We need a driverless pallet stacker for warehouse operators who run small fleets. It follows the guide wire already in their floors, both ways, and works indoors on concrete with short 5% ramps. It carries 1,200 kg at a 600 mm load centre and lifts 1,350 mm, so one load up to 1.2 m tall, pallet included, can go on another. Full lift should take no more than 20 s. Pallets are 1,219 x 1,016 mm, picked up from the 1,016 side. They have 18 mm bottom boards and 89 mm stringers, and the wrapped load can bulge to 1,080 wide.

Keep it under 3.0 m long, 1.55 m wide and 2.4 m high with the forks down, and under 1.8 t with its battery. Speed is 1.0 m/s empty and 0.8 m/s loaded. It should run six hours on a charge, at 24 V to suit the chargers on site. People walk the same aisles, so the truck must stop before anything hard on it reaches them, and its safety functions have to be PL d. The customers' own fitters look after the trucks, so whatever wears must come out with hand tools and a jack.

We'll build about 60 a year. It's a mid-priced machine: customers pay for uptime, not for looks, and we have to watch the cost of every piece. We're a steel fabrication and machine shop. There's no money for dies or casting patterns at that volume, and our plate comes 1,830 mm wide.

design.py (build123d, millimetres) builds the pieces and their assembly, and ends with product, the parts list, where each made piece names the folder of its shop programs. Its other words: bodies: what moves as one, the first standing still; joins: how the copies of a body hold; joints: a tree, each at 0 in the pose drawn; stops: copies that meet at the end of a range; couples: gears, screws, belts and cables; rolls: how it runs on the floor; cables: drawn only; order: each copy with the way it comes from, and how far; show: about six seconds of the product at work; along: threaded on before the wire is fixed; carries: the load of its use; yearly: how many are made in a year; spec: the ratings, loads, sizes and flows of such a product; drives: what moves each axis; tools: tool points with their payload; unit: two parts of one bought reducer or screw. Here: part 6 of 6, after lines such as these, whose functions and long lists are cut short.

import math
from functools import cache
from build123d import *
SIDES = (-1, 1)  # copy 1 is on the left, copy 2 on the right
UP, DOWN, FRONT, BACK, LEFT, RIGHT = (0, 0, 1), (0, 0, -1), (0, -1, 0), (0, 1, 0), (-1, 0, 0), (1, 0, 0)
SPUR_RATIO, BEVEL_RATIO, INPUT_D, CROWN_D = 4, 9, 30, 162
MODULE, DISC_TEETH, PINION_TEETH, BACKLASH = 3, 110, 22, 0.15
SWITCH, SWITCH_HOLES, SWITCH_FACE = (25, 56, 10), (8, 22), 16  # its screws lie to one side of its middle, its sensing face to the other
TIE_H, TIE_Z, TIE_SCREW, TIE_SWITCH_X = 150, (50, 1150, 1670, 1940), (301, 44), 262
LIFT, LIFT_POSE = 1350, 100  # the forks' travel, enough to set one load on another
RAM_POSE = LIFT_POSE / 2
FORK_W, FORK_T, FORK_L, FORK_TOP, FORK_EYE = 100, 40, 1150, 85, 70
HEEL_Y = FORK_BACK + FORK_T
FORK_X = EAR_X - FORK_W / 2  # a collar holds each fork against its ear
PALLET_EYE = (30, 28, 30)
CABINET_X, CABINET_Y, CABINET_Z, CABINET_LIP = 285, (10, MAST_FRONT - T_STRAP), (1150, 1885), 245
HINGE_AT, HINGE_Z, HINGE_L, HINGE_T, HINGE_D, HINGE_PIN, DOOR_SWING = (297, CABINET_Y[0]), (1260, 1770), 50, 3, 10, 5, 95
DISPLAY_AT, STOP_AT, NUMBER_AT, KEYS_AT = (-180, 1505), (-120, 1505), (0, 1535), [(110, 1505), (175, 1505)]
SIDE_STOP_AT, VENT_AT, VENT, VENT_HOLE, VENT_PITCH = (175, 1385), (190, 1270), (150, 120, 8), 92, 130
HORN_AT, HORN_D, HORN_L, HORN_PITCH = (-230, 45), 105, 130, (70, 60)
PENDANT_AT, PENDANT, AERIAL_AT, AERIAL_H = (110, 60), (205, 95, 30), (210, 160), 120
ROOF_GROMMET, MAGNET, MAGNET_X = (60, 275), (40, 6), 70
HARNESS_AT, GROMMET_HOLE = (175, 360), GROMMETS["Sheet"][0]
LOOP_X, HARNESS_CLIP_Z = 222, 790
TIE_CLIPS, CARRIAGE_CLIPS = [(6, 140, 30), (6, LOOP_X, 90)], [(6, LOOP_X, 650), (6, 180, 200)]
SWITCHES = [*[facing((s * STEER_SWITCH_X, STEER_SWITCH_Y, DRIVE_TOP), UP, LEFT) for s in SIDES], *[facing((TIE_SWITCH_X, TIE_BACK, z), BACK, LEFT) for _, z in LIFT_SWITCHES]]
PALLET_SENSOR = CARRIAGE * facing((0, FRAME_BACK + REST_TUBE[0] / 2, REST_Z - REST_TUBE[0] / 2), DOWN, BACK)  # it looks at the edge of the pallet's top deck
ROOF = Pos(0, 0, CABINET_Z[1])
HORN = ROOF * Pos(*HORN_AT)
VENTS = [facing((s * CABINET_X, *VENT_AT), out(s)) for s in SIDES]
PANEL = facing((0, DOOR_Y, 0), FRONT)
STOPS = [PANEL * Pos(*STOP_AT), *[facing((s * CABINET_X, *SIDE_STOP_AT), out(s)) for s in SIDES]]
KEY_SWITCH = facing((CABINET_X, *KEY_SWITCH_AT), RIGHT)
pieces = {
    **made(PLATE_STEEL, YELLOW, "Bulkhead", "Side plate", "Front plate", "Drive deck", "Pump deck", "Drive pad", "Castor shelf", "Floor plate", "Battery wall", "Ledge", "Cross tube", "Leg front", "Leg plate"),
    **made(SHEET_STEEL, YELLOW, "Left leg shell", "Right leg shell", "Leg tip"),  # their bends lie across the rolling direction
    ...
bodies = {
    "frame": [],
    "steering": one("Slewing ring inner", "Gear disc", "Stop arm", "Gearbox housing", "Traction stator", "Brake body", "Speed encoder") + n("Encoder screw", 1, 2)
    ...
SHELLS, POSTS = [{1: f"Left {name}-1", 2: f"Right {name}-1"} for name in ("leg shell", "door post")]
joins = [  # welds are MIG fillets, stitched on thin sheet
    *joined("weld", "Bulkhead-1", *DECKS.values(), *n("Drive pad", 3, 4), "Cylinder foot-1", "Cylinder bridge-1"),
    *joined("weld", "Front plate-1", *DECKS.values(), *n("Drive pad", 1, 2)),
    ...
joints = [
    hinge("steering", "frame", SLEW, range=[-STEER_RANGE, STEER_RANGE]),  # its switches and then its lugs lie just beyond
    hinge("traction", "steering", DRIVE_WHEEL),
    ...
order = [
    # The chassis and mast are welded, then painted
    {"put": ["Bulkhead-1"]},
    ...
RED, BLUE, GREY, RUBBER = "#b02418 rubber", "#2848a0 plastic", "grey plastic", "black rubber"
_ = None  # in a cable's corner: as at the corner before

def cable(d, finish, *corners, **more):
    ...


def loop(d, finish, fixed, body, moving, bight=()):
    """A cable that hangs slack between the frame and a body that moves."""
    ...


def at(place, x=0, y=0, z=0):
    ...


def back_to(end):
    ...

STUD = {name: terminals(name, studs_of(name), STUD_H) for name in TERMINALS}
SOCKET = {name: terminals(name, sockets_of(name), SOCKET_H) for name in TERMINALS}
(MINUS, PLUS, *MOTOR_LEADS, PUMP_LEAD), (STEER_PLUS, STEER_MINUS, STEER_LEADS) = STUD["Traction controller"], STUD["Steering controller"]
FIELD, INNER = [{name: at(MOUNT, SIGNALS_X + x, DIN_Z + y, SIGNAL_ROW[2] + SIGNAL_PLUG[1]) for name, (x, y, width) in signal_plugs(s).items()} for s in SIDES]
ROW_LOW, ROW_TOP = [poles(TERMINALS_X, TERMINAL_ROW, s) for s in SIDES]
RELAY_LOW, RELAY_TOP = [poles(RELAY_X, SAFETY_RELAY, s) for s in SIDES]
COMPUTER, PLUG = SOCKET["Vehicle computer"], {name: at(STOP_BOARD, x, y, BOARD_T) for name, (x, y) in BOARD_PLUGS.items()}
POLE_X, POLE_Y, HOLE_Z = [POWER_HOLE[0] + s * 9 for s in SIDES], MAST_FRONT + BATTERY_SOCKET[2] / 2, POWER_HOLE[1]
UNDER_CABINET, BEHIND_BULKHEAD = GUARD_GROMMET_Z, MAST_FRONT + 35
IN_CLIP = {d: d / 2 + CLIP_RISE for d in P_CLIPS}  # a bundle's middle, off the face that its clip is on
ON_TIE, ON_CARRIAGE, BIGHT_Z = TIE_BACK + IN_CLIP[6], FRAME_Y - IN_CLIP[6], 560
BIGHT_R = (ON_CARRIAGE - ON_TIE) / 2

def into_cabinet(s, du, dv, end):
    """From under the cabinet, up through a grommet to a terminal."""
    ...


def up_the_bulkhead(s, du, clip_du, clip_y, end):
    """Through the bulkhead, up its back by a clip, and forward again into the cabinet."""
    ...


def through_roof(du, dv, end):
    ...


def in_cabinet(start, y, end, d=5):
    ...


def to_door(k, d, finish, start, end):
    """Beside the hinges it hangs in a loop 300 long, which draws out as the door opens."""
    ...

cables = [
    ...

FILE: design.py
    cable(7, RUBBER, MINUS, (_, _, HOLE_Z - 20), (-250, 345, HOLE_Z), *up_the_bulkhead(-1, -11, -3.8, IN_CLIP[20] + 5, ROW_LOW[3])),
    cable(6, RUBBER, at(SWITCHES[3], 0, SWITCH[1] / 2, 5), (_, ON_TIE, TIE_Z[3] + TIE_H - 5), (TIE_CLIPS[0][1], _, _), (_, _, TIE_Z[1]), (HARNESS_AT[0] - 11, 448, UNDER_CABINET), *into_cabinet(1, -11, 0, FIELD["top switch"])),
    loop(6, RUBBER, [FIELD["carriage"], (_, 280, _), (HARNESS_AT[0] + 11, HARNESS_AT[1], 1220), (_, _, UNDER_CABINET), (_, 450, _), (LOOP_X - 42, _, 1290), (LOOP_X, ON_TIE, _), (_, _, 1220)], "lift",
         [(LOOP_X, ON_CARRIAGE, 738), (_, _, 790), (CARRIAGE_CLIPS[1][1], _, _), (_, _, 255), (120, 552, 230), (0, _, _), (_, _, 181), at(PALLET_SENSOR, -PALLET_EYE[0] / 2, 0, PALLET_EYE[2] - 3)],
         [["ram", [LOOP_X, ON_TIE + BIGHT_R * k, BIGHT_Z - BIGHT_R * (k == 1)], list(way)] for k, way in enumerate((DOWN, BACK, UP))]),  # its bight rises half as fast as the forks
    cable(5, RUBBER, at(HORN, 0, HORN_L / 2 + 25, HORN_D / 2 + 2), (_, 170, _), (_, _, CABINET_Z[1] + 3), (_, 245, _), *through_roof(-7, -7, PLUG["signals"] + (10, 0, 0))),
    cable(5, RUBBER, at(ROOF, PENDANT_AT[0], PENDANT_AT[1] + PENDANT[1] / 2, 12), (_, 150, CABINET_Z[1] + 3), (_, 235, _), *through_roof(7, -7, COMPUTER[5])),
    cable(4, "yellow plastic", at(ROOF, PENDANT_AT[0] - 10, PENDANT_AT[1] + PENDANT[1] / 2, 12), (_, 150, CABINET_Z[1] + 3), (_, 235, _), (*ROOF_GROMMET, CABINET_Z[1] + 45), (_, _, 1840), (_, 225, 1780),
          (RELAY_TOP[12].X, _, RELAY_TOP[12].Z), RELAY_TOP[12]),  # enabling switch
    cable(4, RUBBER, at(ROOF, *AERIAL_AT, -14), (_, _, STUD["Radio modem"][0].Z), *back_to(STUD["Radio modem"][0])),
    cable(4, GREY, at(VENTS[0], VENT_HOLE / 2 - 2, 0, -35), (-220, _, _), (ROW_LOW[5].X, 270, ROW_LOW[5].Z), ROW_LOW[5]),
    in_cabinet(ROW_TOP[0], 300, SOCKET["Converter"][0] - (6, 0, 0)), in_cabinet(ROW_TOP[2], 292, SOCKET["Converter"][0] + (6, 0, 0)),
    in_cabinet(ROW_TOP[4], 281, COMPUTER[4], 7), in_cabinet(ROW_TOP[1], 262, SOCKET["Guidance unit"][1]), in_cabinet(COMPUTER[0], 290, SOCKET["Guidance unit"][0]),
    in_cabinet(COMPUTER[5] + (8, 0, 0), 290, SOCKET["Radio modem"][0]), in_cabinet(COMPUTER[4] + (8, 0, 0), 250, PLUG["computer"]),
    in_cabinet(ROW_TOP[7], 305, PLUG["supply"], 7), in_cabinet(ROW_LOW[9], 285, INNER["supply"]), in_cabinet(RELAY_LOW[14], 250, ROW_LOW[7]),
    in_cabinet(INNER["relay"], 225, RELAY_LOW[9], 14), in_cabinet(INNER["guidance"], 255, SOCKET["Guidance unit"][2], 9), in_cabinet(INNER["computer"], 270, COMPUTER[3] + (6, 0, 0), 9),
    in_cabinet(INNER["coils"], 285, PLUG["coils"], 8), in_cabinet(INNER["brake"], 295, PLUG["brake"] - (3, 0, 0)),
    in_cabinet(RELAY_TOP[17], 245, PLUG["stop loop"]), in_cabinet(RELAY_TOP[15], 235, PLUG["brake"] + (3, 0, 0), 4),
    in_cabinet(RELAY_TOP[10], 250, COMPUTER[3] - (6, 0, 0)),  # watchdog, and the relay's state
    *[cable(5, colour, at(KEY_SWITCH, 0, dz, -60), (190, _, _), (pole.X, 215, pole.Z), pole) for colour, dz, pole in ((RED, -4, ROW_TOP[9]), ("yellow plastic", 4, RELAY_TOP[13]))],
    *[to_door(k, 4, GREY, COMPUTER[1 + k // 2] + (12 * (k % 2) - 6, 0, 0), at(PANEL, *place, -32)) for k, place in enumerate((DISPLAY_AT, NUMBER_AT, KEYS_AT[0]))],
    to_door(3, 4, GREY, RELAY_TOP[6], at(PANEL, *KEYS_AT[1], -32)), to_door(4, 5, "yellow plastic", RELAY_TOP[4], at(STOPS[0], z=-45)),
    *[cable(5, "yellow plastic", at(stop, z=-45), (pole.X, _, pole.Z), pole) for stop, pole in zip(STOPS[1:], RELAY_TOP[:9:8])],
]

LOAD_CENTRE = [0, HEEL_Y + 600, FORK_TOP + LIFT_POSE]
PAYLOAD = 1200  # kg
product = {
    "name": "Driverless straddle pallet stacker",
    "yearly": 60,
    "pieces": pieces, "bodies": bodies, "joins": joins, "joints": joints, "order": order, "cables": cables,
    "stops": [{"joint": "ram", "at": at, "between": ["Cylinder ram-1", "Cylinder barrel-1"]} for at in (-RAM_POSE, LIFT / 2 - RAM_POSE)]
    + [{"joint": "lift", "at": -LIFT_POSE, "between": ["Mast roller-1", "Bottom stop-1"]}, {"joint": "lift", "at": LIFT - LIFT_POSE, "between": ["Mast roller-2", "Top stop-1"]}]
    + [{"joint": "door", "at": 0, "between": [POSTS[1], "Cabinet wrap-1"]}, {"joint": "door", "at": DOOR_SWING, "between": ["Door leaf-1", "Fixed leaf-1"]}]
    + [{"joint": "latch", "at": at, "between": ["Latch spindle-1", "Latch housing-1"]} for at in (0, 90)],
    "couples": [
        {"follows": "layshaft", "drive": "traction", "ratio": -BEVEL_RATIO, "between": ["Gearbox layshaft-1", "Gearbox hub-1"], "unit": True},
        {"follows": "traction rotor", "drive": "layshaft", "ratio": -SPUR_RATIO, "between": ["Gearbox input-1", "Gearbox layshaft-1"], "unit": True},
        {"follows": "pinion", "drive": "steering", "ratio": -DISC_TEETH / PINION_TEETH, "between": ["Pinion-1", "Gear disc-1"]},
        {"follows": "encoder", "drive": "steering", "ratio": -DISC_TEETH / PINION_TEETH, "between": ["Encoder gear-1", "Gear disc-1"]},
        {"follows": "lift", "drive": "ram", "ratio": 2, "cable": True},
    ],
    "rolls": {"along": list(FRONT), "wheels": [["traction", "Drive tyre-1"], ["load wheel 1", "Load tyre-1"], ["load wheel 2", "Load tyre-2"], *[[f"castor wheel {k}", f"Castor wheel-{k}"] for k in (1, 2)]],
              "driven_by": "traction"},
    "drives": [
        {"joint": "traction", "by": ["Traction stator-1", "Traction rotor-1"], "rated": 205, "peak": 420, "speed": 458, "brake": True},  # 6.2 N m x 36 x 0.92; 1 m/s empty
        {"joint": "steering", "by": ["Steering gearmotor-1", "Steering output-1"], "rated": 220, "peak": 400, "speed": 70},  # 47 N m x 5 x 0.95
        {"joint": "ram", "by": ["Cylinder barrel-1", "Cylinder ram-1"], "rated": 30000, "peak": 35000, "speed": 50, "brake": True},
    ],
    "tools": [{"on": "Fork-1", "at": LOAD_CENTRE, "payload_kg": PAYLOAD}],
    "carries": [{"on": ["Fork-1", "Fork-2"], "newtons": round(PAYLOAD * 9.81)}],
    "show": [
        {"move": {"ram": -RAM_POSE}, "seconds": 0.7},
        {"move": {"ram": 50}, "seconds": 0.8},
        {"move": {"traction": 360}, "seconds": 1.5},
        {"move": {"steering": 60}, "seconds": 0.7},
        {"move": {"steering": -45}, "seconds": 0.9},
        {"move": {"steering": 0, "ram": LIFT / 2 - RAM_POSE}, "seconds": 2},
        {"move": {"ram": 0}, "seconds": 1.4},
    ],
    "spec": {"grams": 1550000, "volts": 24, "watts": 1400, "run_hours": 6, "size": [2680, 1380, 2120],
             "work": [{"drive": "ram", "by": "fluid", "out": "lift", "travel": LIFT, "newtons": 13800, "rated": 35000}],
             "loads": [{"on": f"Fork-{k}", "newtons": round(PAYLOAD * 9.81 / 2), "way": list(DOWN), "at": [s * FORK_X, *LOAD_CENTRE[1:]]} for k, s in zip((1, 2), SIDES)]},
}
